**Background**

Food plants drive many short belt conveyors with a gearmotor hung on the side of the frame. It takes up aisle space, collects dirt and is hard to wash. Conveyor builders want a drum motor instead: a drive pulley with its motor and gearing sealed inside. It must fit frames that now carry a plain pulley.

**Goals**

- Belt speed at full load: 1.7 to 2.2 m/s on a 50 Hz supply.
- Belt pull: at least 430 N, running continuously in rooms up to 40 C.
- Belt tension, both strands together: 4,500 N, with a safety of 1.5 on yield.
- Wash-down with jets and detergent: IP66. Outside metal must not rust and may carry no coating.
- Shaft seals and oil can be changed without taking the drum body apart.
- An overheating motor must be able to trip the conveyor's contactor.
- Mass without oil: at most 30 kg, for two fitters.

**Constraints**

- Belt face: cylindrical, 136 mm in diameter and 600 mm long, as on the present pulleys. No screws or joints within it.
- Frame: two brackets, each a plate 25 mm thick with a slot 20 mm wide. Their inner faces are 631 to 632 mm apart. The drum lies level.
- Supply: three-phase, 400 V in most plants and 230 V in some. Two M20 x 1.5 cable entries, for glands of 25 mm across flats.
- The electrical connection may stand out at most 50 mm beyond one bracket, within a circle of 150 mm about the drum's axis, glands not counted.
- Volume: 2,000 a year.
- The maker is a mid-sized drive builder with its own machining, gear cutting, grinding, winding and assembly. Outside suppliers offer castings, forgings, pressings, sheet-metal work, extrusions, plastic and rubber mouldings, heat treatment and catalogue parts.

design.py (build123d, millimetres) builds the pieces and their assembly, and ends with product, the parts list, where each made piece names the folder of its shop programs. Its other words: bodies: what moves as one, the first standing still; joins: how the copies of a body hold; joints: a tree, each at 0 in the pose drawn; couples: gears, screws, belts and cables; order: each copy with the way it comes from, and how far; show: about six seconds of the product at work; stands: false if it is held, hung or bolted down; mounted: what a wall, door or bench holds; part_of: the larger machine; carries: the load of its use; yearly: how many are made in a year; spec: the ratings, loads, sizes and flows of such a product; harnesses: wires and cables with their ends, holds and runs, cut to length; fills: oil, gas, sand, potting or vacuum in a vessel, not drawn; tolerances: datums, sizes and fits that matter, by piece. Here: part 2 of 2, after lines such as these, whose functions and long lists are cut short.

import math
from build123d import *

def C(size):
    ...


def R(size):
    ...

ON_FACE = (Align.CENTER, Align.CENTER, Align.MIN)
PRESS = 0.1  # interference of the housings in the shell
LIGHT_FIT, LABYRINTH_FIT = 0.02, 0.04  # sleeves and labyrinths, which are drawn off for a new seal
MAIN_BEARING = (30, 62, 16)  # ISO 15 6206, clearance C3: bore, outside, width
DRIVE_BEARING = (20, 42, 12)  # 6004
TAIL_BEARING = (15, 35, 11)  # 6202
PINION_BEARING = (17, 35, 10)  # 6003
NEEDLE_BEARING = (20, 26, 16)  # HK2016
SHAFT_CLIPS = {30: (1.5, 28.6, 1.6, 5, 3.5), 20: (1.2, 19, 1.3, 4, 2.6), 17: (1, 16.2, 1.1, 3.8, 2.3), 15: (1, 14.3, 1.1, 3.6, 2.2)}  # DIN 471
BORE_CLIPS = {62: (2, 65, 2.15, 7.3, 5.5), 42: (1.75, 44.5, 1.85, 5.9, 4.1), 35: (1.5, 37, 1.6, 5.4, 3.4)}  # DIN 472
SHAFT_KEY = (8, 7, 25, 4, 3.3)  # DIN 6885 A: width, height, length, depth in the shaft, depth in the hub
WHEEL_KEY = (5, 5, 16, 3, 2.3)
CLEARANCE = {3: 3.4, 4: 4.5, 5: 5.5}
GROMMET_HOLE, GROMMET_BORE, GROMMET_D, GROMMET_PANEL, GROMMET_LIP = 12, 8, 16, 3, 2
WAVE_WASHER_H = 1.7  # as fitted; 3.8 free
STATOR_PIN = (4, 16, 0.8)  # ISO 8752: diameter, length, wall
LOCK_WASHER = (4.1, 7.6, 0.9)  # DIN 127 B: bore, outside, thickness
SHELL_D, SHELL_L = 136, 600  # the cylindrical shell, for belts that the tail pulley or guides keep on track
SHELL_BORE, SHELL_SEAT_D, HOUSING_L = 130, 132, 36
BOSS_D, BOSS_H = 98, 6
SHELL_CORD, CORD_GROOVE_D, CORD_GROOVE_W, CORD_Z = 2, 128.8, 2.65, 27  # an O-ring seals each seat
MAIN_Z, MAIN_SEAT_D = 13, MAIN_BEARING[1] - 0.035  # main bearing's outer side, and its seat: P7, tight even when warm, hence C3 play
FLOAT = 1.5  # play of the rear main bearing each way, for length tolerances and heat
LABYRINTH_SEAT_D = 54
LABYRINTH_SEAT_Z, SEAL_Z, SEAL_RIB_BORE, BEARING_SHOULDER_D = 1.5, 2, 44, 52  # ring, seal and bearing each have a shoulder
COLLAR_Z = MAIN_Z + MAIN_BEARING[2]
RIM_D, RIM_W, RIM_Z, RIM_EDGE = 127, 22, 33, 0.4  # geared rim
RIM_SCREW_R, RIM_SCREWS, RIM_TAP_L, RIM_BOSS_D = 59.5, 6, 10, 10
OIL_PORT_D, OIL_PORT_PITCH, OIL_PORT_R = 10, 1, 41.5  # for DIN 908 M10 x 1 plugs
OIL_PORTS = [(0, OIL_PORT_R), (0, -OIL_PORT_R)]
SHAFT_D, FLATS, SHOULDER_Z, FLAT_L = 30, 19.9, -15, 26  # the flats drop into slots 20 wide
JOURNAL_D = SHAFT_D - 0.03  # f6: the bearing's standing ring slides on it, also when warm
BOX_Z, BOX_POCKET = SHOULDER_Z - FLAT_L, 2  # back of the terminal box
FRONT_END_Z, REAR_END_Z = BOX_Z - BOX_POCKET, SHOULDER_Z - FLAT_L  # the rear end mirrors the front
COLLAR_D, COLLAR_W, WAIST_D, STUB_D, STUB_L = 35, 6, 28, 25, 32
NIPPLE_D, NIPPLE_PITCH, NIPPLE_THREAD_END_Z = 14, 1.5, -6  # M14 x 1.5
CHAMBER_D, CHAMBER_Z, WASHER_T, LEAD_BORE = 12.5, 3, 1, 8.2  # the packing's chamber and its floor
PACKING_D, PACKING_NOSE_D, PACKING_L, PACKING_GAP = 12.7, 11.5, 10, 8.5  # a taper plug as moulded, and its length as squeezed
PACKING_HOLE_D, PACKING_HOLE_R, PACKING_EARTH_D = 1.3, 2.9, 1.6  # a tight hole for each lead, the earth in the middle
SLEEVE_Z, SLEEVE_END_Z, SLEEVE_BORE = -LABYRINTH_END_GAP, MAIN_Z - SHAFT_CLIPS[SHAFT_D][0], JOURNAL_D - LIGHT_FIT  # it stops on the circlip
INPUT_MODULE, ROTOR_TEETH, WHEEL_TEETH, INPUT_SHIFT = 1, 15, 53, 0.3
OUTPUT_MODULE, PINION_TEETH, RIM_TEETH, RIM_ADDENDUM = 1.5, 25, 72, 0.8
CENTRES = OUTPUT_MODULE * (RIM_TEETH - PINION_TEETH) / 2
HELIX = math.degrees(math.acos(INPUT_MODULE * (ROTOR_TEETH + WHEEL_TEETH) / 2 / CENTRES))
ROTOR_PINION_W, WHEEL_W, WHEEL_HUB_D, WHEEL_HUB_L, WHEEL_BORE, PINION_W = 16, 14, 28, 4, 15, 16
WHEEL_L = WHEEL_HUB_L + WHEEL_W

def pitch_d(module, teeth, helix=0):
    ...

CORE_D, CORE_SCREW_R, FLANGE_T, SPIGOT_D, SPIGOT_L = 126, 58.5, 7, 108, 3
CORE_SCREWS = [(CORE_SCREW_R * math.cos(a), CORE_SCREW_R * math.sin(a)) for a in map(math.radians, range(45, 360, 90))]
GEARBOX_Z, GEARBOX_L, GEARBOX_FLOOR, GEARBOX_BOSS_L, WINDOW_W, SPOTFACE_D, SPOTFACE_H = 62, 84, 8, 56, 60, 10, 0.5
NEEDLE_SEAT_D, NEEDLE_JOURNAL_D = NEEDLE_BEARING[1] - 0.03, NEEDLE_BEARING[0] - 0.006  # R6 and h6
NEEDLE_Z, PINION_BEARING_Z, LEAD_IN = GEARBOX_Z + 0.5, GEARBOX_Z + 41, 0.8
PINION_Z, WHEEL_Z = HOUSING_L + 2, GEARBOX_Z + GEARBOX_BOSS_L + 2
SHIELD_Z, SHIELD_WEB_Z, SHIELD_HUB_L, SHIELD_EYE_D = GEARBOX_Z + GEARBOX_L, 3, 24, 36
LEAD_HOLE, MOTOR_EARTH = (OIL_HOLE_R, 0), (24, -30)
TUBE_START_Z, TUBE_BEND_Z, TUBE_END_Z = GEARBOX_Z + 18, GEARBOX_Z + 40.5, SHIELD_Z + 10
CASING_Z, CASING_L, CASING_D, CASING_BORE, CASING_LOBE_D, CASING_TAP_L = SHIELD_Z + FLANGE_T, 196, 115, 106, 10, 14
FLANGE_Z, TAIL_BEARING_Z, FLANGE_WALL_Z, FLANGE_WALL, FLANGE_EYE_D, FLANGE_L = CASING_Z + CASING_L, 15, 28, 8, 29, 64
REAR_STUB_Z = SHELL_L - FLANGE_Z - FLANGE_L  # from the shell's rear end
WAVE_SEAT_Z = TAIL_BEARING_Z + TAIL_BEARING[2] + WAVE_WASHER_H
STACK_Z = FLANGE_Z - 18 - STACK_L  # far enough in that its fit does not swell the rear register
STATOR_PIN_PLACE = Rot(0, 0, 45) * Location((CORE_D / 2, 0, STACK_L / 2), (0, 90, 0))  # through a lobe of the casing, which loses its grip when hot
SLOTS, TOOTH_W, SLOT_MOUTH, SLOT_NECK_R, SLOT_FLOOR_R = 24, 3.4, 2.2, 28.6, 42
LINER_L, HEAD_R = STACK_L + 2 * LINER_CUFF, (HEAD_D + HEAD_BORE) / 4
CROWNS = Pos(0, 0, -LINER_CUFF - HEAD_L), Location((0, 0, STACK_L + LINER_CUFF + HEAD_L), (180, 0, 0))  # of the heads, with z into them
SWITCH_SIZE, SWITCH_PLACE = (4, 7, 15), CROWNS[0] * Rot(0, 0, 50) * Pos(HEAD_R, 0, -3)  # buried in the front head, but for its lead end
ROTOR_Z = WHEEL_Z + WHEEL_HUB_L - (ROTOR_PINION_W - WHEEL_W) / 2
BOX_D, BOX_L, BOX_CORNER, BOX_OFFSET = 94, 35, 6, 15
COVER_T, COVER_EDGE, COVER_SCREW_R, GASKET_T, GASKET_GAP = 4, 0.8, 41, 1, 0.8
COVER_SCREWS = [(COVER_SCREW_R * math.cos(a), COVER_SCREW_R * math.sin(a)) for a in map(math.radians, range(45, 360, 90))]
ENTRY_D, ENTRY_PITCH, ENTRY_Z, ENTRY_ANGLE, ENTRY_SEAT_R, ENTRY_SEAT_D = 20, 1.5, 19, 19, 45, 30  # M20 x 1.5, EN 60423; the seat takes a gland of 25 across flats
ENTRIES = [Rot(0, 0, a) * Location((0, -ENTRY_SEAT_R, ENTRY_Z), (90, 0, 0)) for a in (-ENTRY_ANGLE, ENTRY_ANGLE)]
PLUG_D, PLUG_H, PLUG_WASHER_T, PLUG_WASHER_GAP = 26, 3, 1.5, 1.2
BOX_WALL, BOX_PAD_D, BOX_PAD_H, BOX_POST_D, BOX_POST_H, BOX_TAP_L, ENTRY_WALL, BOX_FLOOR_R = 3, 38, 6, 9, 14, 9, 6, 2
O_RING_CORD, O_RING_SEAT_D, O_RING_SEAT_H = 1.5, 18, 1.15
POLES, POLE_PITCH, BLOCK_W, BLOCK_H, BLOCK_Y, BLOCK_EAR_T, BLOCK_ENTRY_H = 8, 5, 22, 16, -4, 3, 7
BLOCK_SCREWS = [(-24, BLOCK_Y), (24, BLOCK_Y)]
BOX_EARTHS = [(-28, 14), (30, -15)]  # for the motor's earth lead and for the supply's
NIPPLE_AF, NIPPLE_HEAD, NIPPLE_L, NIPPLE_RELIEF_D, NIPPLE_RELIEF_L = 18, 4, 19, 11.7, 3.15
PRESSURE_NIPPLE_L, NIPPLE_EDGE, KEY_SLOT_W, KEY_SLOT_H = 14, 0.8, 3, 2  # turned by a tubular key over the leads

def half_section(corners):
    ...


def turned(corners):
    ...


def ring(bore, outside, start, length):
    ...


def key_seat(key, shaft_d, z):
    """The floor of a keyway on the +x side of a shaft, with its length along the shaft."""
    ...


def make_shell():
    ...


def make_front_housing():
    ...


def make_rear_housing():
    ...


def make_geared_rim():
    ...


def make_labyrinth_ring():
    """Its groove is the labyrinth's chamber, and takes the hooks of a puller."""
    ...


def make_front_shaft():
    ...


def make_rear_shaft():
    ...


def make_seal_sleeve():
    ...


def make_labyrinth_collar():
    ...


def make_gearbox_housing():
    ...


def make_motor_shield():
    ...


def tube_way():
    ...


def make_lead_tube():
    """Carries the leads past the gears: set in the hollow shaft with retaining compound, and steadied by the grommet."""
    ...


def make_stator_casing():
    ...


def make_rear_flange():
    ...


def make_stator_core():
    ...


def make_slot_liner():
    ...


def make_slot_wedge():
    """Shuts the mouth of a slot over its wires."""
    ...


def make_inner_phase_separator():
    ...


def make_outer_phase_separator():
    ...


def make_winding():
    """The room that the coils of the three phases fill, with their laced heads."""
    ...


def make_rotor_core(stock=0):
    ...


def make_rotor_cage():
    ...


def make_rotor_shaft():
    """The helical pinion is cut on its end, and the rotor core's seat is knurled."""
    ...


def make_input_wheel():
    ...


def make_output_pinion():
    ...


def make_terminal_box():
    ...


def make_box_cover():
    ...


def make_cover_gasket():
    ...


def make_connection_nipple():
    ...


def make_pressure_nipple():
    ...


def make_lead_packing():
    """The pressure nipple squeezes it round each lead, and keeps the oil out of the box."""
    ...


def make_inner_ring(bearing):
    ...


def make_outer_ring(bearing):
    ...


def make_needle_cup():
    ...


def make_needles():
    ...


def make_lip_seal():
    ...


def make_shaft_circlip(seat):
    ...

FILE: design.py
def make_bore_circlip(seat):
    thickness, groove, _, lug, width = BORE_CLIPS[seat]
    with BuildPart() as clip:
        with BuildSketch():
            Circle(groove / 2)
            with Locations((0, -0.2 * width)):
                Circle(groove / 2 - 0.8 * width, mode=Mode.SUBTRACT)
            with PolarLocations(groove / 2 - 0.55 * lug, 2, 270 - 560 / seat, 2240 / seat):
                Circle(0.45 * lug)
                Circle(1.25, mode=Mode.SUBTRACT)  # for the pliers
            Rectangle(0.6 * lug, seat, align=(Align.CENTER, Align.MAX), mode=Mode.SUBTRACT)
        extrude(amount=thickness)
    return clip.part


def make_key(key):
    with BuildPart() as bar:
        with BuildSketch():
            SlotOverall(key[2], key[0])
        extrude(amount=key[1])
        chamfer(bar.edges().filter_by(Axis.Z, reverse=True), 0.3)
    return bar.part


def make_wave_washer():
    wave, turns = (WAVE_WASHER_H - 0.4) / 2, [math.radians(a) for a in range(0, 360, 10)]
    rims = [Edge.make_spline([(r * math.cos(a), r * math.sin(a), wave + wave * math.cos(3 * a)) for a in turns], periodic=True) for r in (14.5, 17.3)]
    with BuildPart() as washer:
        extrude(Face.make_surface_from_curves(*rims), amount=0.4, dir=(0, 0, 1))
    return washer.part


def make_spring_pin():
    d, length, wall = STATOR_PIN
    with BuildPart() as pin:
        revolve(half_section([(d - 2 * wall, 0), (d, 0, C(0.4)), (d, -length, C(0.4)), (d - 2 * wall, -length)]), Axis.Z)
        Box(0.5, d, length, align=(Align.CENTER, Align.MAX, Align.MAX), mode=Mode.SUBTRACT)
    return pin.part


def make_lock_washer():
    bore, outside, thickness = LOCK_WASHER
    with BuildPart() as washer:
        add(ring(bore, outside, 0, thickness))
        Box(0.6, outside, thickness, align=(Align.CENTER, Align.MAX, Align.MIN), mode=Mode.SUBTRACT)
    return washer.part


def make_socket_screw(d, length, head_d, head_h, key, head_edge=0.4):
    with BuildPart() as screw:
        revolve(half_section([(0, -length), (d, -length, C(0.5)), (d, 0), (head_d, 0), (head_d, head_h, C(head_edge)), (0, head_h)]), Axis.Z)
        with BuildSketch(Plane.XY.offset(head_h)):
            RegularPolygon(key / 2, 6, major_radius=False)
        extrude(amount=-0.55 * d, mode=Mode.SUBTRACT)
    return screw.part


def make_cover_screw():
    with BuildPart() as screw:
        revolve(half_section([(0, -12), (4, -12, C(0.5)), (4, 0), (7, 0), (8.2, 0.45), (8.2, 2.35), (7, 2.8), (0, 2.8)]), Axis.Z)
        with BuildSketch():
            RegularPolygon(7 / 2, 6, major_radius=False)
        extrude(amount=12, both=True, mode=Mode.INTERSECT)
    return screw.part


def make_blanking_plug():
    with BuildPart() as plug:
        revolve(half_section([(0, 0), (ENTRY_D - 4, 0), (ENTRY_D - 4, -8), (ENTRY_D, -8, C(0.8)), (ENTRY_D, 0), (PLUG_D, 0),
                              (PLUG_D, PLUG_H, R(1.5)), (0, PLUG_H)]), Axis.Z)
        with BuildSketch(Plane.XY.offset(PLUG_H)):  # cross slot
            Rectangle(9, 1)
            Rectangle(1, 9)
        extrude(amount=-1.5, mode=Mode.SUBTRACT)
    return plug.part


def make_terminal_block():
    with BuildPart() as block:
        Box(POLES * POLE_PITCH, BLOCK_W, BLOCK_H, align=ON_FACE)
        chamfer(block.edges().filter_by(Axis.X).group_by(Axis.Z)[-1], 3)
        Box(2 * BLOCK_SCREWS[1][0] + 8, 10, BLOCK_EAR_T, align=ON_FACE)
        with Locations([(x, 0) for x, _ in BLOCK_SCREWS]):
            Hole(CLEARANCE[3] / 2)
        with GridLocations(POLE_PITCH, BLOCK_W, POLES, 2), Locations(Location((0, 0, BLOCK_ENTRY_H), (90, 0, 0))):
            Cylinder(1.5, 12, mode=Mode.SUBTRACT)  # wire entries
        with GridLocations(POLE_PITCH, BLOCK_W / 2, POLES, 2), Locations((0, 0, BLOCK_H)):
            Box(3, 2.5, 8, mode=Mode.SUBTRACT)  # a screwdriver opens the springs here
    return block.part


def make_thermal_switch():
    with BuildPart() as switch:
        Box(*SWITCH_SIZE, align=ON_FACE)
        fillet(switch.edges().filter_by(Axis.Z), 1)
    return switch.part


def make_grommet():
    """The panel lies under z = 0."""
    top, foot = GROMMET_LIP, -GROMMET_PANEL - GROMMET_LIP
    return turned([(GROMMET_BORE, top, R(0.4)), (GROMMET_D, top, R(0.8)), (GROMMET_D, 0, R(0.8)), (GROMMET_HOLE, 0), (GROMMET_HOLE, -GROMMET_PANEL),
                   (GROMMET_D, -GROMMET_PANEL, R(0.8)), (GROMMET_D, foot, R(0.8)), (GROMMET_BORE, foot, R(0.4))])


def make_o_ring(bore, cord):
    with BuildPart() as o_ring:
        Torus((bore + cord) / 2, cord / 2)
    return o_ring.part



FLIP = Rot(180, 0, 0)
FRONT = Plane((0, 0, SHELL_D / 2), (0, 0, 1), (1, 0, 0)).location
REAR = FRONT * Pos(0, 0, SHELL_L) * FLIP
ENDS = FRONT, REAR
COUNTER = FRONT * Pos(-CENTRES, 0, 0)  # axis of the output pinion
BOX = FRONT * Pos(0, BOX_OFFSET, BOX_Z) * FLIP
STATOR = FRONT * Pos(0, 0, STACK_Z)
SWITCH = STATOR * SWITCH_PLACE
CLIP_ENDS = FRONT, REAR * Pos(0, 0, -FLOAT)  # circlip, sleeve and collar stand further out at the floating end
PACKING_Z = CHAMBER_Z - WASHER_T - PACKING_GAP / 2  # its middle


def at(z, frame=FRONT):
    return frame * Pos(0, 0, z)


if __name__ == "__main__":
    sleeve, collar, labyrinth, seal, liner = make_seal_sleeve(), make_labyrinth_collar(), make_labyrinth_ring(), make_lip_seal(), make_slot_liner()
    main_inner, main_outer, main_clip = make_inner_ring(MAIN_BEARING), make_outer_ring(MAIN_BEARING), make_shaft_circlip(SHAFT_D)
    shaft_key, cover_screw, plug = make_key(SHAFT_KEY), make_cover_screw(), make_blanking_plug()
    rim_screw, gearbox_screw, flange_screw = make_socket_screw(4, 30, 7, 4, 3), make_socket_screw(5, 25, 8.5, 5, 4), make_socket_screw(5, 16, 8.5, 5, 4)
    block_screw, earth_screw, oil_plug = make_socket_screw(3, 10, 5.5, 3, 2.5), make_socket_screw(4, 8, 7, 4, 3), make_socket_screw(OIL_PORT_D, 8, 14, 3, 5)
    earth_washer, lock_washer, packing_washer, wedge = ring(4.3, 9, 0, 0.8), make_lock_washer(), ring(LEAD_BORE, 12, 0, WASHER_T), make_slot_wedge()
    oil_ring, plug_washer = ring(OIL_PORT_D + 0.2, 14, 0, 1), ring(ENTRY_D, PLUG_D, 0, PLUG_WASHER_T)
    earths = [at(SHIELD_Z + SHIELD_WEB_Z) * Pos(*MOTOR_EARTH), *[BOX * Pos(*place, BOX_POST_H) for place in BOX_EARTHS]]
    ports = [REAR * Pos(*port, -BOSS_H) * FLIP for port in OIL_PORTS]
    assembly = Compound(children=[
        FRONT * make_front_shaft(),  # Front shaft-1
        REAR * make_rear_shaft(),  # Rear shaft-1
        FRONT * make_shell(),  # Shell-1
        FRONT * make_front_housing(),  # Front housing-1
        REAR * make_rear_housing(),  # Rear housing-1
        *[at(CORD_Z, end) * make_o_ring(CORD_GROOVE_D, SHELL_CORD) for end in ENDS],  # Shell O-ring
        at(RIM_Z) * make_geared_rim(),  # Geared rim-1
        *[at(RIM_Z + RIM_W) * place * rim_screw for place in PolarLocations(RIM_SCREW_R, RIM_SCREWS)],  # Rim screw
        *[at(MAIN_Z, end) * main_inner for end in ENDS],  # Main bearing inner ring
        *[at(MAIN_Z, end) * main_outer for end in ENDS],  # Main bearing outer ring
        *[at(SLEEVE_END_Z, end) * main_clip for end in CLIP_ENDS],  # Main shaft circlip
        *[at(COLLAR_Z, end) * make_bore_circlip(MAIN_BEARING[1]) for end in ENDS],  # Main bore circlip
        *[end * sleeve for end in CLIP_ENDS],  # Seal sleeve
        *[at(SEAL_Z, end) * seal for end in ENDS],  # Lip seal
        *[end * labyrinth for end in ENDS],  # Labyrinth ring
        *[end * collar for end in CLIP_ENDS],  # Labyrinth collar
        *[port * oil_ring for port in ports],  # Oil plug sealing ring
        *[at(1, port) * oil_plug for port in ports],  # Oil plug
        *[end * key_seat(SHAFT_KEY, STUB_D, z + STUB_L / 2).location * shaft_key for end, z in zip(ENDS, (GEARBOX_Z, REAR_STUB_Z))],  # Shaft key
        at(GEARBOX_Z) * make_gearbox_housing(),  # Gearbox housing-1
        at(PINION_Z, COUNTER) * make_output_pinion(),  # Output pinion-1
        at(NEEDLE_Z, COUNTER) * make_needle_cup(),  # Needle bearing cup-1
        at(NEEDLE_Z, COUNTER) * make_needles(),  # Needle bearing needles-1
        at(PINION_BEARING_Z, COUNTER) * make_inner_ring(PINION_BEARING),  # Pinion bearing inner ring-1
        at(PINION_BEARING_Z, COUNTER) * make_outer_ring(PINION_BEARING),  # Pinion bearing outer ring-1
        at(PINION_BEARING_Z + PINION_BEARING[2], COUNTER) * make_shaft_circlip(PINION_BEARING[0]),  # Pinion shaft circlip-1
        at(PINION_BEARING_Z + PINION_BEARING[2], COUNTER) * make_bore_circlip(PINION_BEARING[1]),  # Pinion bore circlip-1
        COUNTER * key_seat(WHEEL_KEY, WHEEL_BORE, WHEEL_Z + WHEEL_L / 2).location * make_key(WHEEL_KEY),  # Wheel key-1
        at(WHEEL_Z, COUNTER) * make_input_wheel(),  # Input wheel-1
        at(WHEEL_Z + WHEEL_L, COUNTER) * make_shaft_circlip(WHEEL_BORE),  # Wheel circlip-1
        at(SHIELD_Z) * make_motor_shield(),  # Motor shield-1
        *[at(SHIELD_Z - FLANGE_T) * Pos(*place) * FLIP * gearbox_screw for place in CORE_SCREWS],  # Gearbox screw
        at(CASING_Z) * make_stator_casing(),  # Stator casing-1
        at(STACK_Z) * make_stator_core(),  # Stator core-1
        *[at(STACK_Z) * place * liner for place in PolarLocations(0, SLOTS)],  # Slot liner
        at(STACK_Z) * make_winding(),  # Winding-1
        *[at(STACK_Z) * place * wedge for place in PolarLocations(0, SLOTS)],  # Slot wedge
        *[STATOR * crown * make_inner_phase_separator() for crown in CROWNS],  # Inner phase separator
        *[STATOR * crown * make_outer_phase_separator() for crown in CROWNS],  # Outer phase separator
        at(STACK_Z) * STATOR_PIN_PLACE * make_spring_pin(),  # Stator pin-1
        SWITCH * make_thermal_switch(),  # Thermal switch-1
        at(ROTOR_Z) * make_rotor_shaft(),  # Rotor shaft-1
        at(STACK_Z) * make_rotor_core(),  # Rotor core-1
        at(STACK_Z) * make_rotor_cage(),  # Rotor cage-1
        at(CASING_Z) * make_inner_ring(DRIVE_BEARING),  # Drive bearing inner ring-1
        at(CASING_Z) * make_outer_ring(DRIVE_BEARING),  # Drive bearing outer ring-1
        at(CASING_Z - SHAFT_CLIPS[DRIVE_BEARING[0]][0]) * make_shaft_circlip(DRIVE_BEARING[0]),  # Drive shaft circlip-1
        at(CASING_Z + DRIVE_BEARING[2]) * make_bore_circlip(DRIVE_BEARING[1]),  # Drive bore circlip-1
        at(FLANGE_Z + TAIL_BEARING_Z) * make_inner_ring(TAIL_BEARING),  # Tail bearing inner ring-1
        at(FLANGE_Z + TAIL_BEARING_Z) * make_outer_ring(TAIL_BEARING),  # Tail bearing outer ring-1
        at(FLANGE_Z + WAVE_SEAT_Z - WAVE_WASHER_H) * make_wave_washer(),  # Wave washer-1
        at(FLANGE_Z) * make_rear_flange(),  # Rear flange-1
        *[at(FLANGE_Z + FLANGE_T) * Pos(*place) * flange_screw for place in CORE_SCREWS],  # Flange screw
        *[at(z) * packing_washer for z in (PACKING_Z + PACKING_GAP / 2, PACKING_Z - PACKING_GAP / 2 - WASHER_T)],  # Packing washer
        at(PACKING_Z - PACKING_L / 2) * make_lead_packing(),  # Lead packing-1
        at(SHIELD_Z + SHIELD_WEB_Z) * Pos(*LEAD_HOLE) * make_grommet(),  # Lead grommet-1
        FRONT * make_lead_tube(),  # Lead tube-1
        at(PACKING_Z - PACKING_GAP / 2 - WASHER_T - PRESSURE_NIPPLE_L) * make_pressure_nipple(),  # Pressure nipple-1
        at(FRONT_END_Z - O_RING_SEAT_H / 2) * make_o_ring(NIPPLE_D, O_RING_CORD),  # Box O-ring-1
        BOX * make_terminal_box(),  # Terminal box-1
        BOX * Pos(0, BOX_OFFSET, BOX_PAD_H) * make_connection_nipple(),  # Connection nipple-1
        BOX * Pos(0, BLOCK_Y, BOX_POST_H) * make_terminal_block(),  # Terminal block-1
        *[BOX * Pos(*place, BOX_POST_H + BLOCK_EAR_T) * block_screw for place in BLOCK_SCREWS],  # Block screw
        *[earth * earth_washer for earth in earths],  # Earth washer
        *[at(0.8, earth) * lock_washer for earth in earths],  # Earth lock washer
        *[at(0.8 + LOCK_WASHER[2], earth) * earth_screw for earth in earths],  # Earth screw
        at(BOX_L + (GASKET_GAP - GASKET_T) / 2, BOX) * make_cover_gasket(),  # Cover gasket-1
        at(BOX_L + GASKET_GAP, BOX) * make_box_cover(),  # Box cover-1
        *[BOX * Pos(*place, BOX_L + GASKET_GAP + COVER_T) * cover_screw for place in COVER_SCREWS],  # Cover screw
        *[at((PLUG_WASHER_GAP - PLUG_WASHER_T) / 2, BOX * entry) * plug_washer for entry in ENTRIES],  # Plug sealing washer
        *[at(PLUG_WASHER_GAP, BOX * entry) * plug for entry in ENTRIES],  # Blanking plug
    ])


def point(frame, x, y, z):
    return [round(v, 3) for v in (frame * Pos(x, y, z)).position]


def made(name, material, finish, **more):
    return {name: {"folder": name.lower().replace(" ", "_"), "material": material, "finish": finish, **more}}


def bought(name, sold_as, material=None, finish=None, **more):
    return {name: {"bought": sold_as, **({"material": material, "finish": finish} if material else {}), **more}}


def bearing(name, number):
    return bought(f"{name} inner ring", f"BEARING {number}") | bought(f"{name} outer ring", f"BEARING {number}")


def circlip(name, seat, sizes):
    kind = "shaft circlip DIN 471" if sizes is SHAFT_CLIPS else "bore circlip DIN 472"
    return bought(name, f"{kind} {seat} x {sizes[seat][0]}, groove {sizes[seat][1]} x {sizes[seat][2]}", "spring steel", "blackened spring steel", flexible=True)


def thread(male, d, pitch, start, end):
    return {"male": male, "d": d, "pitch": pitch, "from": [0, 0, start], "to": [0, 0, end]}


def bands(*seats, x=0):
    """Tolerances of round seats, each (diameter, z, band), on an axis at x."""
    return {"features": [{"at": [x, 0, z], "d": d, "size": band} for d, z, band in seats]}


def copies(name, count):
    return [f"{name}-{i + 1}" for i in range(count)]


def put(what, way=None, travel=40, **more):
    return {"put": what if isinstance(what, list) else [what], **({"from": way, "travel": travel} if way else {}), **more}


def rings(name, number=1):
    return [f"{name} inner ring-{number}", f"{name} outer ring-{number}"]


STAINLESS, POLISHED, GEAR_STEEL, CAST_ALUMINIUM = "stainless steel 304", "polished stainless steel", "case-hardening steel 16MnCr5", "aluminium A356"
FORE, AFT, UP = [-1, 0, 0], [1, 0, 0], [0, 0, 1]
AXIS = point(FRONT, 0, 0, 0)
ENTRY_WAYS = [list(Plane(BOX * entry).z_dir) for entry in ENTRIES]
RATIO = WHEEL_TEETH / ROTOR_TEETH * RIM_TEETH / PINION_TEETH

# Poles of the terminal block, and the leads: colour and amps
POLE_NETS = ["U1", "V1", "W1", "U2", "V2", "W2", "T1", "T2"]
COLOURS = ["brown", "black", "grey", "red", "blue", "orange", "white", "white"]
ENTRY_H = BOX_POST_H + BLOCK_ENTRY_H
POLE_XS = [POLE_PITCH * (i - (POLES - 1) / 2) for i in range(POLES)]
LEAD_PLACES = [tuple(place.position)[:2] for place in PolarLocations(PACKING_HOLE_R, POLES)]
LEAD_PLACES = dict(zip([*POLE_NETS, "PE"], [*sorted(LEAD_PLACES, key=lambda place: round(place[0], 2)), (0, 0)]))  # each lead's hole in the packing
NIPPLE_ENDS = BOX_Z - BOX_PAD_H + NIPPLE_L, BOX_Z - BOX_PAD_H - NIPPLE_HEAD
LOOP_Y, LOOP = 34, 105  # the leads reach their terminals in a loop
LEADS = {
    "name": "Motor leads", "after": "Gearbox screw-1",  # drawn taut through tube and shaft as the gearbox goes on
    "ends": {
        "winding": {"on": "Winding-1", "by": "lead", "at": point(STATOR * CROWNS[0], HEAD_R, 0, 0), "out": FORE, "row": [0, 1, 0], "pitch": 1.6},
        "switch": {"on": "Thermal switch-1", "by": "lead", "at": point(SWITCH, 0, 0, 0), "out": FORE, "row": list(Plane(SWITCH).y_dir), "pitch": 2},
        "motor earth": {"on": "Earth screw-1", "by": "ring M4", "at": point(FRONT, *MOTOR_EARTH, SHIELD_Z + SHIELD_WEB_Z), "out": [0, -0.6, 0.8], "row": AFT,
                        "after": "Earth screw-1"},
        **{net: {"on": "Terminal block-1", "by": "spring", "at": point(BOX, x, BLOCK_Y + BLOCK_W / 2, ENTRY_H), "out": [0, 1, 0], "row": UP,
                 "after": "Block screw-1"} for net, x in zip(POLE_NETS, POLE_XS)},
        "PE": {"on": "Earth screw-2", "by": "ring M4", "at": point(BOX, *BOX_EARTHS[0], BOX_POST_H), "out": [0, 0.8, 0.6], "row": FORE, "after": "Earth screw-2"},
    },
    "holds": {
        "head": {"at": point(FRONT, *LEAD_HOLE, TUBE_END_Z + 4), "along": AFT},
        "fan": {"at": point(FRONT, 0, 0, COLLAR_Z), "along": AFT},
        **{f"packing {net}": {"by": "Lead packing-1", "at": point(FRONT, *place, PACKING_Z), "along": AFT, "after": "Pressure nipple-1"} for net, place in LEAD_PLACES.items()},
    },
    "runs": [
        ["winding", 15, "head"], ["switch", 41, "head"], ["motor earth", 30, "head"],
        {"via": ["head", 148, *[point(FRONT, *(tube_way() @ (i / 6))) for i in range(6, -1, -1)], "fan"], "cover": "sleeve"},
        *[["fan", 32, f"packing {net}", LOOP, *[point(FRONT, *LEAD_PLACES[net], z) for z in NIPPLE_ENDS], point(BOX, x, LOOP_Y, BOX_POST_H), net]
          for net, x in zip(POLE_NETS, POLE_XS)],
        ["fan", 32, "packing PE", LOOP, point(FRONT, 0, 0, NIPPLE_ENDS[1]), point(BOX, -10, LOOP_Y, ENTRY_H + 6), "PE"],
    ],
    "wires": [
        *[[net, f"winding.{i + 1}", f"{net}.1", f"0.5 mm2 {COLOURS[i]} PTFE 600 V", 2.2] for i, net in enumerate(POLE_NETS[:6])],
        *[[net, f"switch.{i + 1}", f"{net}.1", "0.5 mm2 white PTFE 600 V", 0.5] for i, net in enumerate(POLE_NETS[6:])],
        ["PE", "motor earth.1", "PE.1", "0.75 mm2 green-yellow PTFE 600 V"],
    ],
}
STAR_LINKS = {  # for 400 V, with a twin ferrule at V2; the supply goes to U1, V1 and W1
    "name": "Star links", "after": "Earth screw-2",
    "ends": {net: {"on": "Terminal block-1", "by": "spring", "at": point(BOX, x, BLOCK_Y - BLOCK_W / 2, ENTRY_H), "out": [0, -1, 0], "row": UP}
             for net, x in zip(POLE_NETS, POLE_XS) if net in ("U2", "V2", "W2")},
    "runs": [["U2", 26, "V2"], ["V2", 26, "W2"]],
    "wires": [["star", f"{a}.1", f"{b}.1", "0.5 mm2 black PTFE 600 V", 2.2] for a, b in (("U2", "V2"), ("V2", "W2"))],
}

product = {
    "name": "Stainless steel conveyor drum motor 136 x 600, 1 kW",
    "yearly": 2000,
    "part_of": "belt conveyor", "stands": False, "mounted": ["Front shaft-1", "Rear shaft-1"],
    "pieces": {
        **made("Shell", STAINLESS, POLISHED),
        **made("Front housing", STAINLESS, POLISHED),
        **made("Rear housing", STAINLESS, POLISHED),
        **made("Geared rim", "alloy steel 42CrMo4", "grey steel"),
        **made("Labyrinth ring", STAINLESS, "stainless steel"),
        **made("Labyrinth collar", STAINLESS, "stainless steel"),
        **made("Seal sleeve", "stainless steel 420", "stainless steel"),
        **made("Front shaft", "stainless steel 1.4462", "stainless steel", threads=[thread(False, NIPPLE_D, NIPPLE_PITCH, FRONT_END_Z, NIPPLE_THREAD_END_Z)]),
        **made("Rear shaft", "stainless steel 1.4462", "stainless steel"),
        **made("Gearbox housing", CAST_ALUMINIUM, "aluminium"),
        **made("Motor shield", CAST_ALUMINIUM, "aluminium"),
        **made("Rear flange", CAST_ALUMINIUM, "aluminium"),
        **made("Stator casing", "aluminium 6063-T6", "aluminium"),
        **made("Stator core", "electrical steel M400-50A", "grey steel"),
        **made("Slot liner", "polyester film", "white plastic"),
        **made("Slot wedge", "polyester film", "white plastic"),
        **made("Inner phase separator", "polyester film", "white plastic"),
        **made("Outer phase separator", "polyester film", "white plastic"),
        **made("Winding", "copper winding", "copper"),
        **made("Rotor core", "electrical steel M400-50A", "grey steel"),
        **made("Rotor cage", "aluminium Al99.7", "aluminium"),
        **made("Rotor shaft", GEAR_STEEL, "steel"),
        **made("Input wheel", GEAR_STEEL, "steel"),
        **made("Output pinion", GEAR_STEEL, "steel"),
        **made("Terminal box", STAINLESS, POLISHED),
        **made("Box cover", STAINLESS, POLISHED),
        **made("Cover gasket", "rubber NBR", "black rubber"),
        **made("Lead packing", "rubber NBR", "black rubber"),
        **made("Lead tube", STAINLESS, "stainless steel"),
        # Both nipples are set with thread locker
        **made("Connection nipple", "stainless steel 303", "stainless steel", threads=[thread(True, NIPPLE_D, NIPPLE_PITCH, -NIPPLE_RELIEF_L, -NIPPLE_L)]),
        **made("Pressure nipple", "brass C360", "brass", threads=[thread(True, NIPPLE_D, NIPPLE_PITCH, 0, PRESSURE_NIPPLE_L)]),
        **bearing("Main bearing", 6206),  # ordered with C3 play
        **bearing("Drive bearing", 6004), **bearing("Tail bearing", 6202), **bearing("Pinion bearing", 6003),
        **bought("Needle bearing cup", "drawn cup needle bearing HK2016, 20 x 26 x 16", "case-hardened sheet steel", "bright steel", grams=10),
        **bought("Needle bearing needles", "drawn cup needle bearing HK2016, 20 x 26 x 16", "bearing steel 100Cr6", "bright steel", grams=9),
        **circlip("Main shaft circlip", 30, SHAFT_CLIPS), **circlip("Main bore circlip", 62, BORE_CLIPS),
        **circlip("Drive shaft circlip", 20, SHAFT_CLIPS), **circlip("Drive bore circlip", 42, BORE_CLIPS),
        **circlip("Pinion shaft circlip", 17, SHAFT_CLIPS), **circlip("Pinion bore circlip", 35, BORE_CLIPS),
        **circlip("Wheel circlip", 15, SHAFT_CLIPS),
        **bought("Shaft key", "parallel key DIN6885 A 8 x 7 x 25, steel C45", "steel C45", "bright steel"),
        **bought("Wheel key", "parallel key DIN6885 A 5 x 5 x 16, steel C45", "steel C45", "bright steel"),
        # The tail bearing's outer ring floats against this washer, and only its balls hold it
        **bought("Wave washer", "wave spring washer for bearing 6202, 34.6 x 29 x 0.4, 60 N", "spring steel", "bright steel", flexible=True),
        **bought("Lip seal", "rotary shaft seal 35 x 50 x 7, type AS, nbr", "rubber NBR", "black rubber", grams=16),
        **bought("Oil plug", "screw plug DIN908 M10x1, stainless, hexagon socket 5", STAINLESS, "stainless steel",
                 threads=[thread(True, OIL_PORT_D, OIL_PORT_PITCH, 0, -8)]),
        **bought("Oil plug sealing ring", "flat sealing ring DIN 7603 10 x 14 x 1, copper, for M10", "copper, annealed", "copper"),
        **bought("Stator pin", "slotted spring pin ISO 8752 4 x 16, heavy duty, 11.24 kN", "spring steel", "oiled spring steel"),
        **bought("Rim screw", "ISO4762 M4x30 with locking patch"), **bought("Gearbox screw", "ISO4762 M5x25 with locking patch"),
        **bought("Flange screw", "ISO4762 M5x16 with locking patch"), **bought("Block screw", "ISO4762 M3x10", STAINLESS, "stainless steel"),
        **bought("Earth screw", "ISO4762 M4x8", STAINLESS, "stainless steel"), **bought("Earth washer", "ISO7089 M4", STAINLESS, "stainless steel"),
        **bought("Earth lock washer", "spring lock washer M4, DIN 127 B, 4.1 x 7.6 x 0.9", "stainless spring steel 301", "stainless steel"),
        **bought("Cover screw", "ISO4017 M4x12", STAINLESS, "stainless steel"),
        **bought("Packing washer", "flat ring DIN 7603 8 x 12 x 1, vulcanised fibre", "vulcanised fibre", "#8a3b2a plastic"),
        **bought("Box O-ring", "ORING 14x1.5", "rubber NBR", "black rubber"),
        **bought("Shell O-ring", "ORING 127x2", "rubber NBR", "black rubber"),  # stretched into its groove
        **bought("Lead grommet", "rubber grommet for a 12 mm hole, 12 x 8, 3 mm panel, FKM", "rubber FKM", "black rubber", flexible=True),
        # The switch drops the conveyor's contactor; its motor breaker, set to 2.2 A, guards the supply
        **bought("Thermal switch", "bimetal winding thermostat 130 C, opens when hot, 250 V 2.5 A", "steel", "white plastic", grams=2),
        **bought("Terminal block", "spring terminal block, 8 poles, 1.5 mm2, 400 V, 18 A", "PA6 V0", "grey plastic", grams=18),
        **bought("Blanking plug", "blanking plug M20x1.5, polyamide, IP68", "PA6", "white plastic", threads=[thread(True, ENTRY_D, ENTRY_PITCH, 0, -8)]),
        **bought("Plug sealing washer", "flat sealing washer for M20, 20 x 26 x 1.5, nbr", "rubber NBR", "black rubber"),
    },
    "bodies": {
        "core": ["Front shaft-1", "Rear shaft-1"],
        "drum": ["Shell-1", "Front housing-1", "Rear housing-1", "Geared rim-1", *copies("Rim screw", RIM_SCREWS),
                 *[copy for name in ("Shell O-ring", "Main bearing outer ring", "Main bore circlip", "Lip seal", "Labyrinth ring", "Oil plug", "Oil plug sealing ring")
                   for copy in copies(name, 2)]],
        "rotor": ["Rotor shaft-1", "Rotor core-1", "Rotor cage-1", "Drive bearing inner ring-1", "Tail bearing inner ring-1", "Drive shaft circlip-1"],
        "countershaft": ["Output pinion-1", "Input wheel-1", "Wheel key-1", "Wheel circlip-1", "Pinion bearing inner ring-1", "Pinion shaft circlip-1",
                         "Needle bearing needles-1"],  # the needles roll round at half its speed
    },
    "joins": [
        # Housings and sleeves go in with a sealant for their seats, labyrinths with assembly paste
        *[[a, b, "press"] for n, shaft, housing in ((1, "Front shaft-1", "Front housing-1"), (2, "Rear shaft-1", "Rear housing-1")) for a, b in (
            (housing, "Shell-1"), (f"Lip seal-{n}", housing), (f"Labyrinth ring-{n}", housing),
            (f"Main bearing outer ring-{n}", housing), (f"Seal sleeve-{n}", shaft), (f"Labyrinth collar-{n}", shaft))],
        ["Front shaft-1", "Gearbox housing-1", "press"], ["Rear shaft-1", "Rear flange-1", "press"],
        ["Needle bearing cup-1", "Gearbox housing-1", "press"], ["Pinion bearing inner ring-1", "Output pinion-1", "press"],
        ["Drive bearing inner ring-1", "Rotor shaft-1", "press"], ["Tail bearing inner ring-1", "Rotor shaft-1", "press"],
        ["Rotor core-1", "Rotor shaft-1", "press"], ["Rotor cage-1", "Rotor core-1", "overmould"],
        ["Stator core-1", "Stator casing-1", "press"],  # shrunk on warm
        ["Stator pin-1", "Stator casing-1", "press"], ["Stator pin-1", "Stator core-1", "press"], ["Lead grommet-1", "Motor shield-1", "snap"],
        ["Lead tube-1", "Front shaft-1", "glue"], ["Lead packing-1", "Front shaft-1", "press"],
        # The stator is dipped when all is in: the varnish bonds liners, coils, wedges, separators and switch
        *[[liner, other, "glue"] for liner in copies("Slot liner", SLOTS) for other in ("Stator core-1", "Winding-1")],
        *[[copy, "Winding-1", "glue"] for copy in (*copies("Slot wedge", SLOTS), *copies("Inner phase separator", 2), *copies("Outer phase separator", 2), "Thermal switch-1")],
    ],
    "joints": [
        {"name": "motor", "type": "hinge", "on": "core", "moves": "rotor", "at": point(FRONT, 0, 0, STACK_Z), "axis": AFT},
        {"name": "countershaft", "type": "hinge", "on": "core", "moves": "countershaft", "at": point(COUNTER, 0, 0, PINION_BEARING_Z), "axis": AFT},
        {"name": "drum", "type": "hinge", "on": "core", "moves": "drum", "at": point(FRONT, 0, 0, MAIN_Z), "axis": AFT},
    ],
    "couples": [
        {"follows": "countershaft", "drive": "motor", "ratio": -ROTOR_TEETH / WHEEL_TEETH, "between": ["Input wheel-1", "Rotor shaft-1"]},
        {"follows": "drum", "drive": "countershaft", "ratio": PINION_TEETH / RIM_TEETH, "between": ["Geared rim-1", "Output pinion-1"]},
    ],
    "order": [
        put("Stator core-1"),
        put(copies("Slot liner", SLOTS), FORE, 140),
        put(copies("Slot wedge", SLOTS), FORE, 140),  # the inserter pushes them in with the coils
        put("Winding-1", in_place="wound"),  # wound on a former and drawn into the slots
        *[put([f"Inner phase separator-{n}", f"Outer phase separator-{n}"], way) for n, way in ((1, FORE), (2, AFT))],
        put("Thermal switch-1", FORE),
        put("Stator casing-1", FORE, 230),
        put("Stator pin-1", list(Plane(FRONT * STATOR_PIN_PLACE).z_dir)),
        {"group": "rotor", "steps": [
            put("Rotor core-1"), put("Rotor cage-1", AFT, 150),  # the cage is cast in the core
            put("Rotor shaft-1", FORE, 200), put(rings("Tail bearing"), AFT)]},
        {"group": "shield", "steps": [
            put("Motor shield-1"), put(rings("Drive bearing"), AFT), put("Drive bore circlip-1", AFT), put("Lead grommet-1", AFT),
            *[put(f"Earth {name}-1", AFT) for name in ("washer", "lock washer", "screw")], put("@rotor", AFT, 60), put("Drive shaft circlip-1", FORE)]},
        put("@shield", FORE, 250),
        put("Lead tube-1", FORE),
        {"group": "tail", "steps": [put("Rear shaft-1"), put("Shaft key-2", UP), put("Rear flange-1", FORE), put("Wave washer-1", FORE)]},
        put("@tail", AFT, 50),
        put(copies("Flange screw", 4), AFT),
        {"group": "keyed shaft", "steps": [put("Front shaft-1"), put("Shaft key-1", UP)]},
        {"group": "gearbox", "steps": [
            put("Gearbox housing-1"), put(["Needle bearing cup-1", "Needle bearing needles-1"], FORE), put(rings("Pinion bearing"), AFT, 50),
            put("Pinion bore circlip-1", AFT), put("Output pinion-1", FORE, 90), put("Pinion shaft circlip-1", AFT),
            put("Wheel key-1", path=[[0, 0, 6], [40, 0, 0]]), put("Input wheel-1", AFT), put("Wheel circlip-1", AFT), put("@keyed shaft", FORE, 60)]},
        put("@gearbox", FORE, 40, lead=math.pi * pitch_d(INPUT_MODULE, ROTOR_TEETH, HELIX) / math.tan(math.radians(HELIX)), at=AXIS),
        put(copies("Gearbox screw", 4), FORE, 110),
        {"group": "front end", "steps": [put("Front housing-1"), put("Shell O-ring-1", AFT), put(rings("Main bearing"), AFT), put("Main bore circlip-1", AFT),
                                         put("Geared rim-1", AFT), put(copies("Rim screw", RIM_SCREWS), AFT)]},
        put("@front end", FORE, 110),
        put("Main shaft circlip-1", FORE, 60),
        put("Shell-1", AFT, 650),
        {"group": "rear end", "steps": [put("Rear housing-1"), put("Shell O-ring-2", FORE), put(rings("Main bearing", 2), FORE), put("Main bore circlip-2", FORE)]},
        put("@rear end", AFT, 80),
        put("Main shaft circlip-2", AFT, 60),
        *[put(f"{name}-{n}", way, 60) for n, way in ((1, FORE), (2, AFT)) for name in ("Seal sleeve", "Lip seal", "Labyrinth ring", "Labyrinth collar")],

        *[put(copy, FORE, 60) for copy in ("Packing washer-1", "Lead packing-1", "Packing washer-2", "Pressure nipple-1", "Box O-ring-1", "Terminal box-1",
                                           "Connection nipple-1", "Terminal block-1", copies("Block screw", 2),
                                           *[copies(f"Earth {name}", 3)[1:] for name in ("washer", "lock washer", "screw")],
                                           "Cover gasket-1", "Box cover-1", copies("Cover screw", 4))],
        *[put(f"{name}-{n + 1}", way) for n, way in enumerate(ENTRY_WAYS) for name in ("Plug sealing washer", "Blanking plug")],
        put(copies("Oil plug sealing ring", 2), AFT),  # after filling
        put(copies("Oil plug", 2), AFT),
    ],
    "tolerances": {  # of the press fits, on the sizes as drawn
        "Shell": bands(*[(SHELL_SEAT_D, z, "JS7") for z in (CORD_Z, SHELL_L - CORD_Z)]),
        **{name: bands(*[(SHELL_SEAT_D + PRESS, z, "js7") for z in (MAIN_Z, RIM_Z)], (MAIN_SEAT_D, CORD_Z, "JS7"), (LABYRINTH_SEAT_D, 0, "JS7"))
           for name in ("Front housing", "Rear housing")},
        "Labyrinth ring": bands((LABYRINTH_SEAT_D + LABYRINTH_FIT, 0, "js7")),
        "Labyrinth collar": bands((JOURNAL_D - LABYRINTH_FIT, -BOSS_H / 2, "JS7")),
        "Gearbox housing": bands((NEEDLE_SEAT_D, NEEDLE_BEARING[2] / 2, "JS6"), x=-CENTRES),
    },
    "harnesses": [LEADS, STAR_LINKS],
    "fills": [{"in": "Shell-1", "of": "mineral oil", "litres": 1.5}],  # a food-grade gear oil, ISO VG 150
    "carries": [{"on": ["Shell-1"], "newtons": 4500, "way": [0, 1, 0]}],  # belt tension
    "show": [{"move": {"motor": round(720 * RATIO)}, "seconds": 6, "steady": True}],
    "spec": {
        "volts": 400, "watts": 1000, "ip": 66, "size": [725, SHELL_D, SHELL_D], "grams": 26700,  # the watts are given off; it draws 1240
        "mates": [["Terminal box-1", "M20x1.5"]],
        "work": [{"drive": "motor", "by": "motor", "out": "drum", "travel": 360 / RATIO, "newtons": 32000, "rated": 3400}],
        "loads": [{"joint": "drum", "newton_metres": 33}, {"on": "Shell-1", "newtons": 4500, "way": [0, 1, 0]}],
    },
}
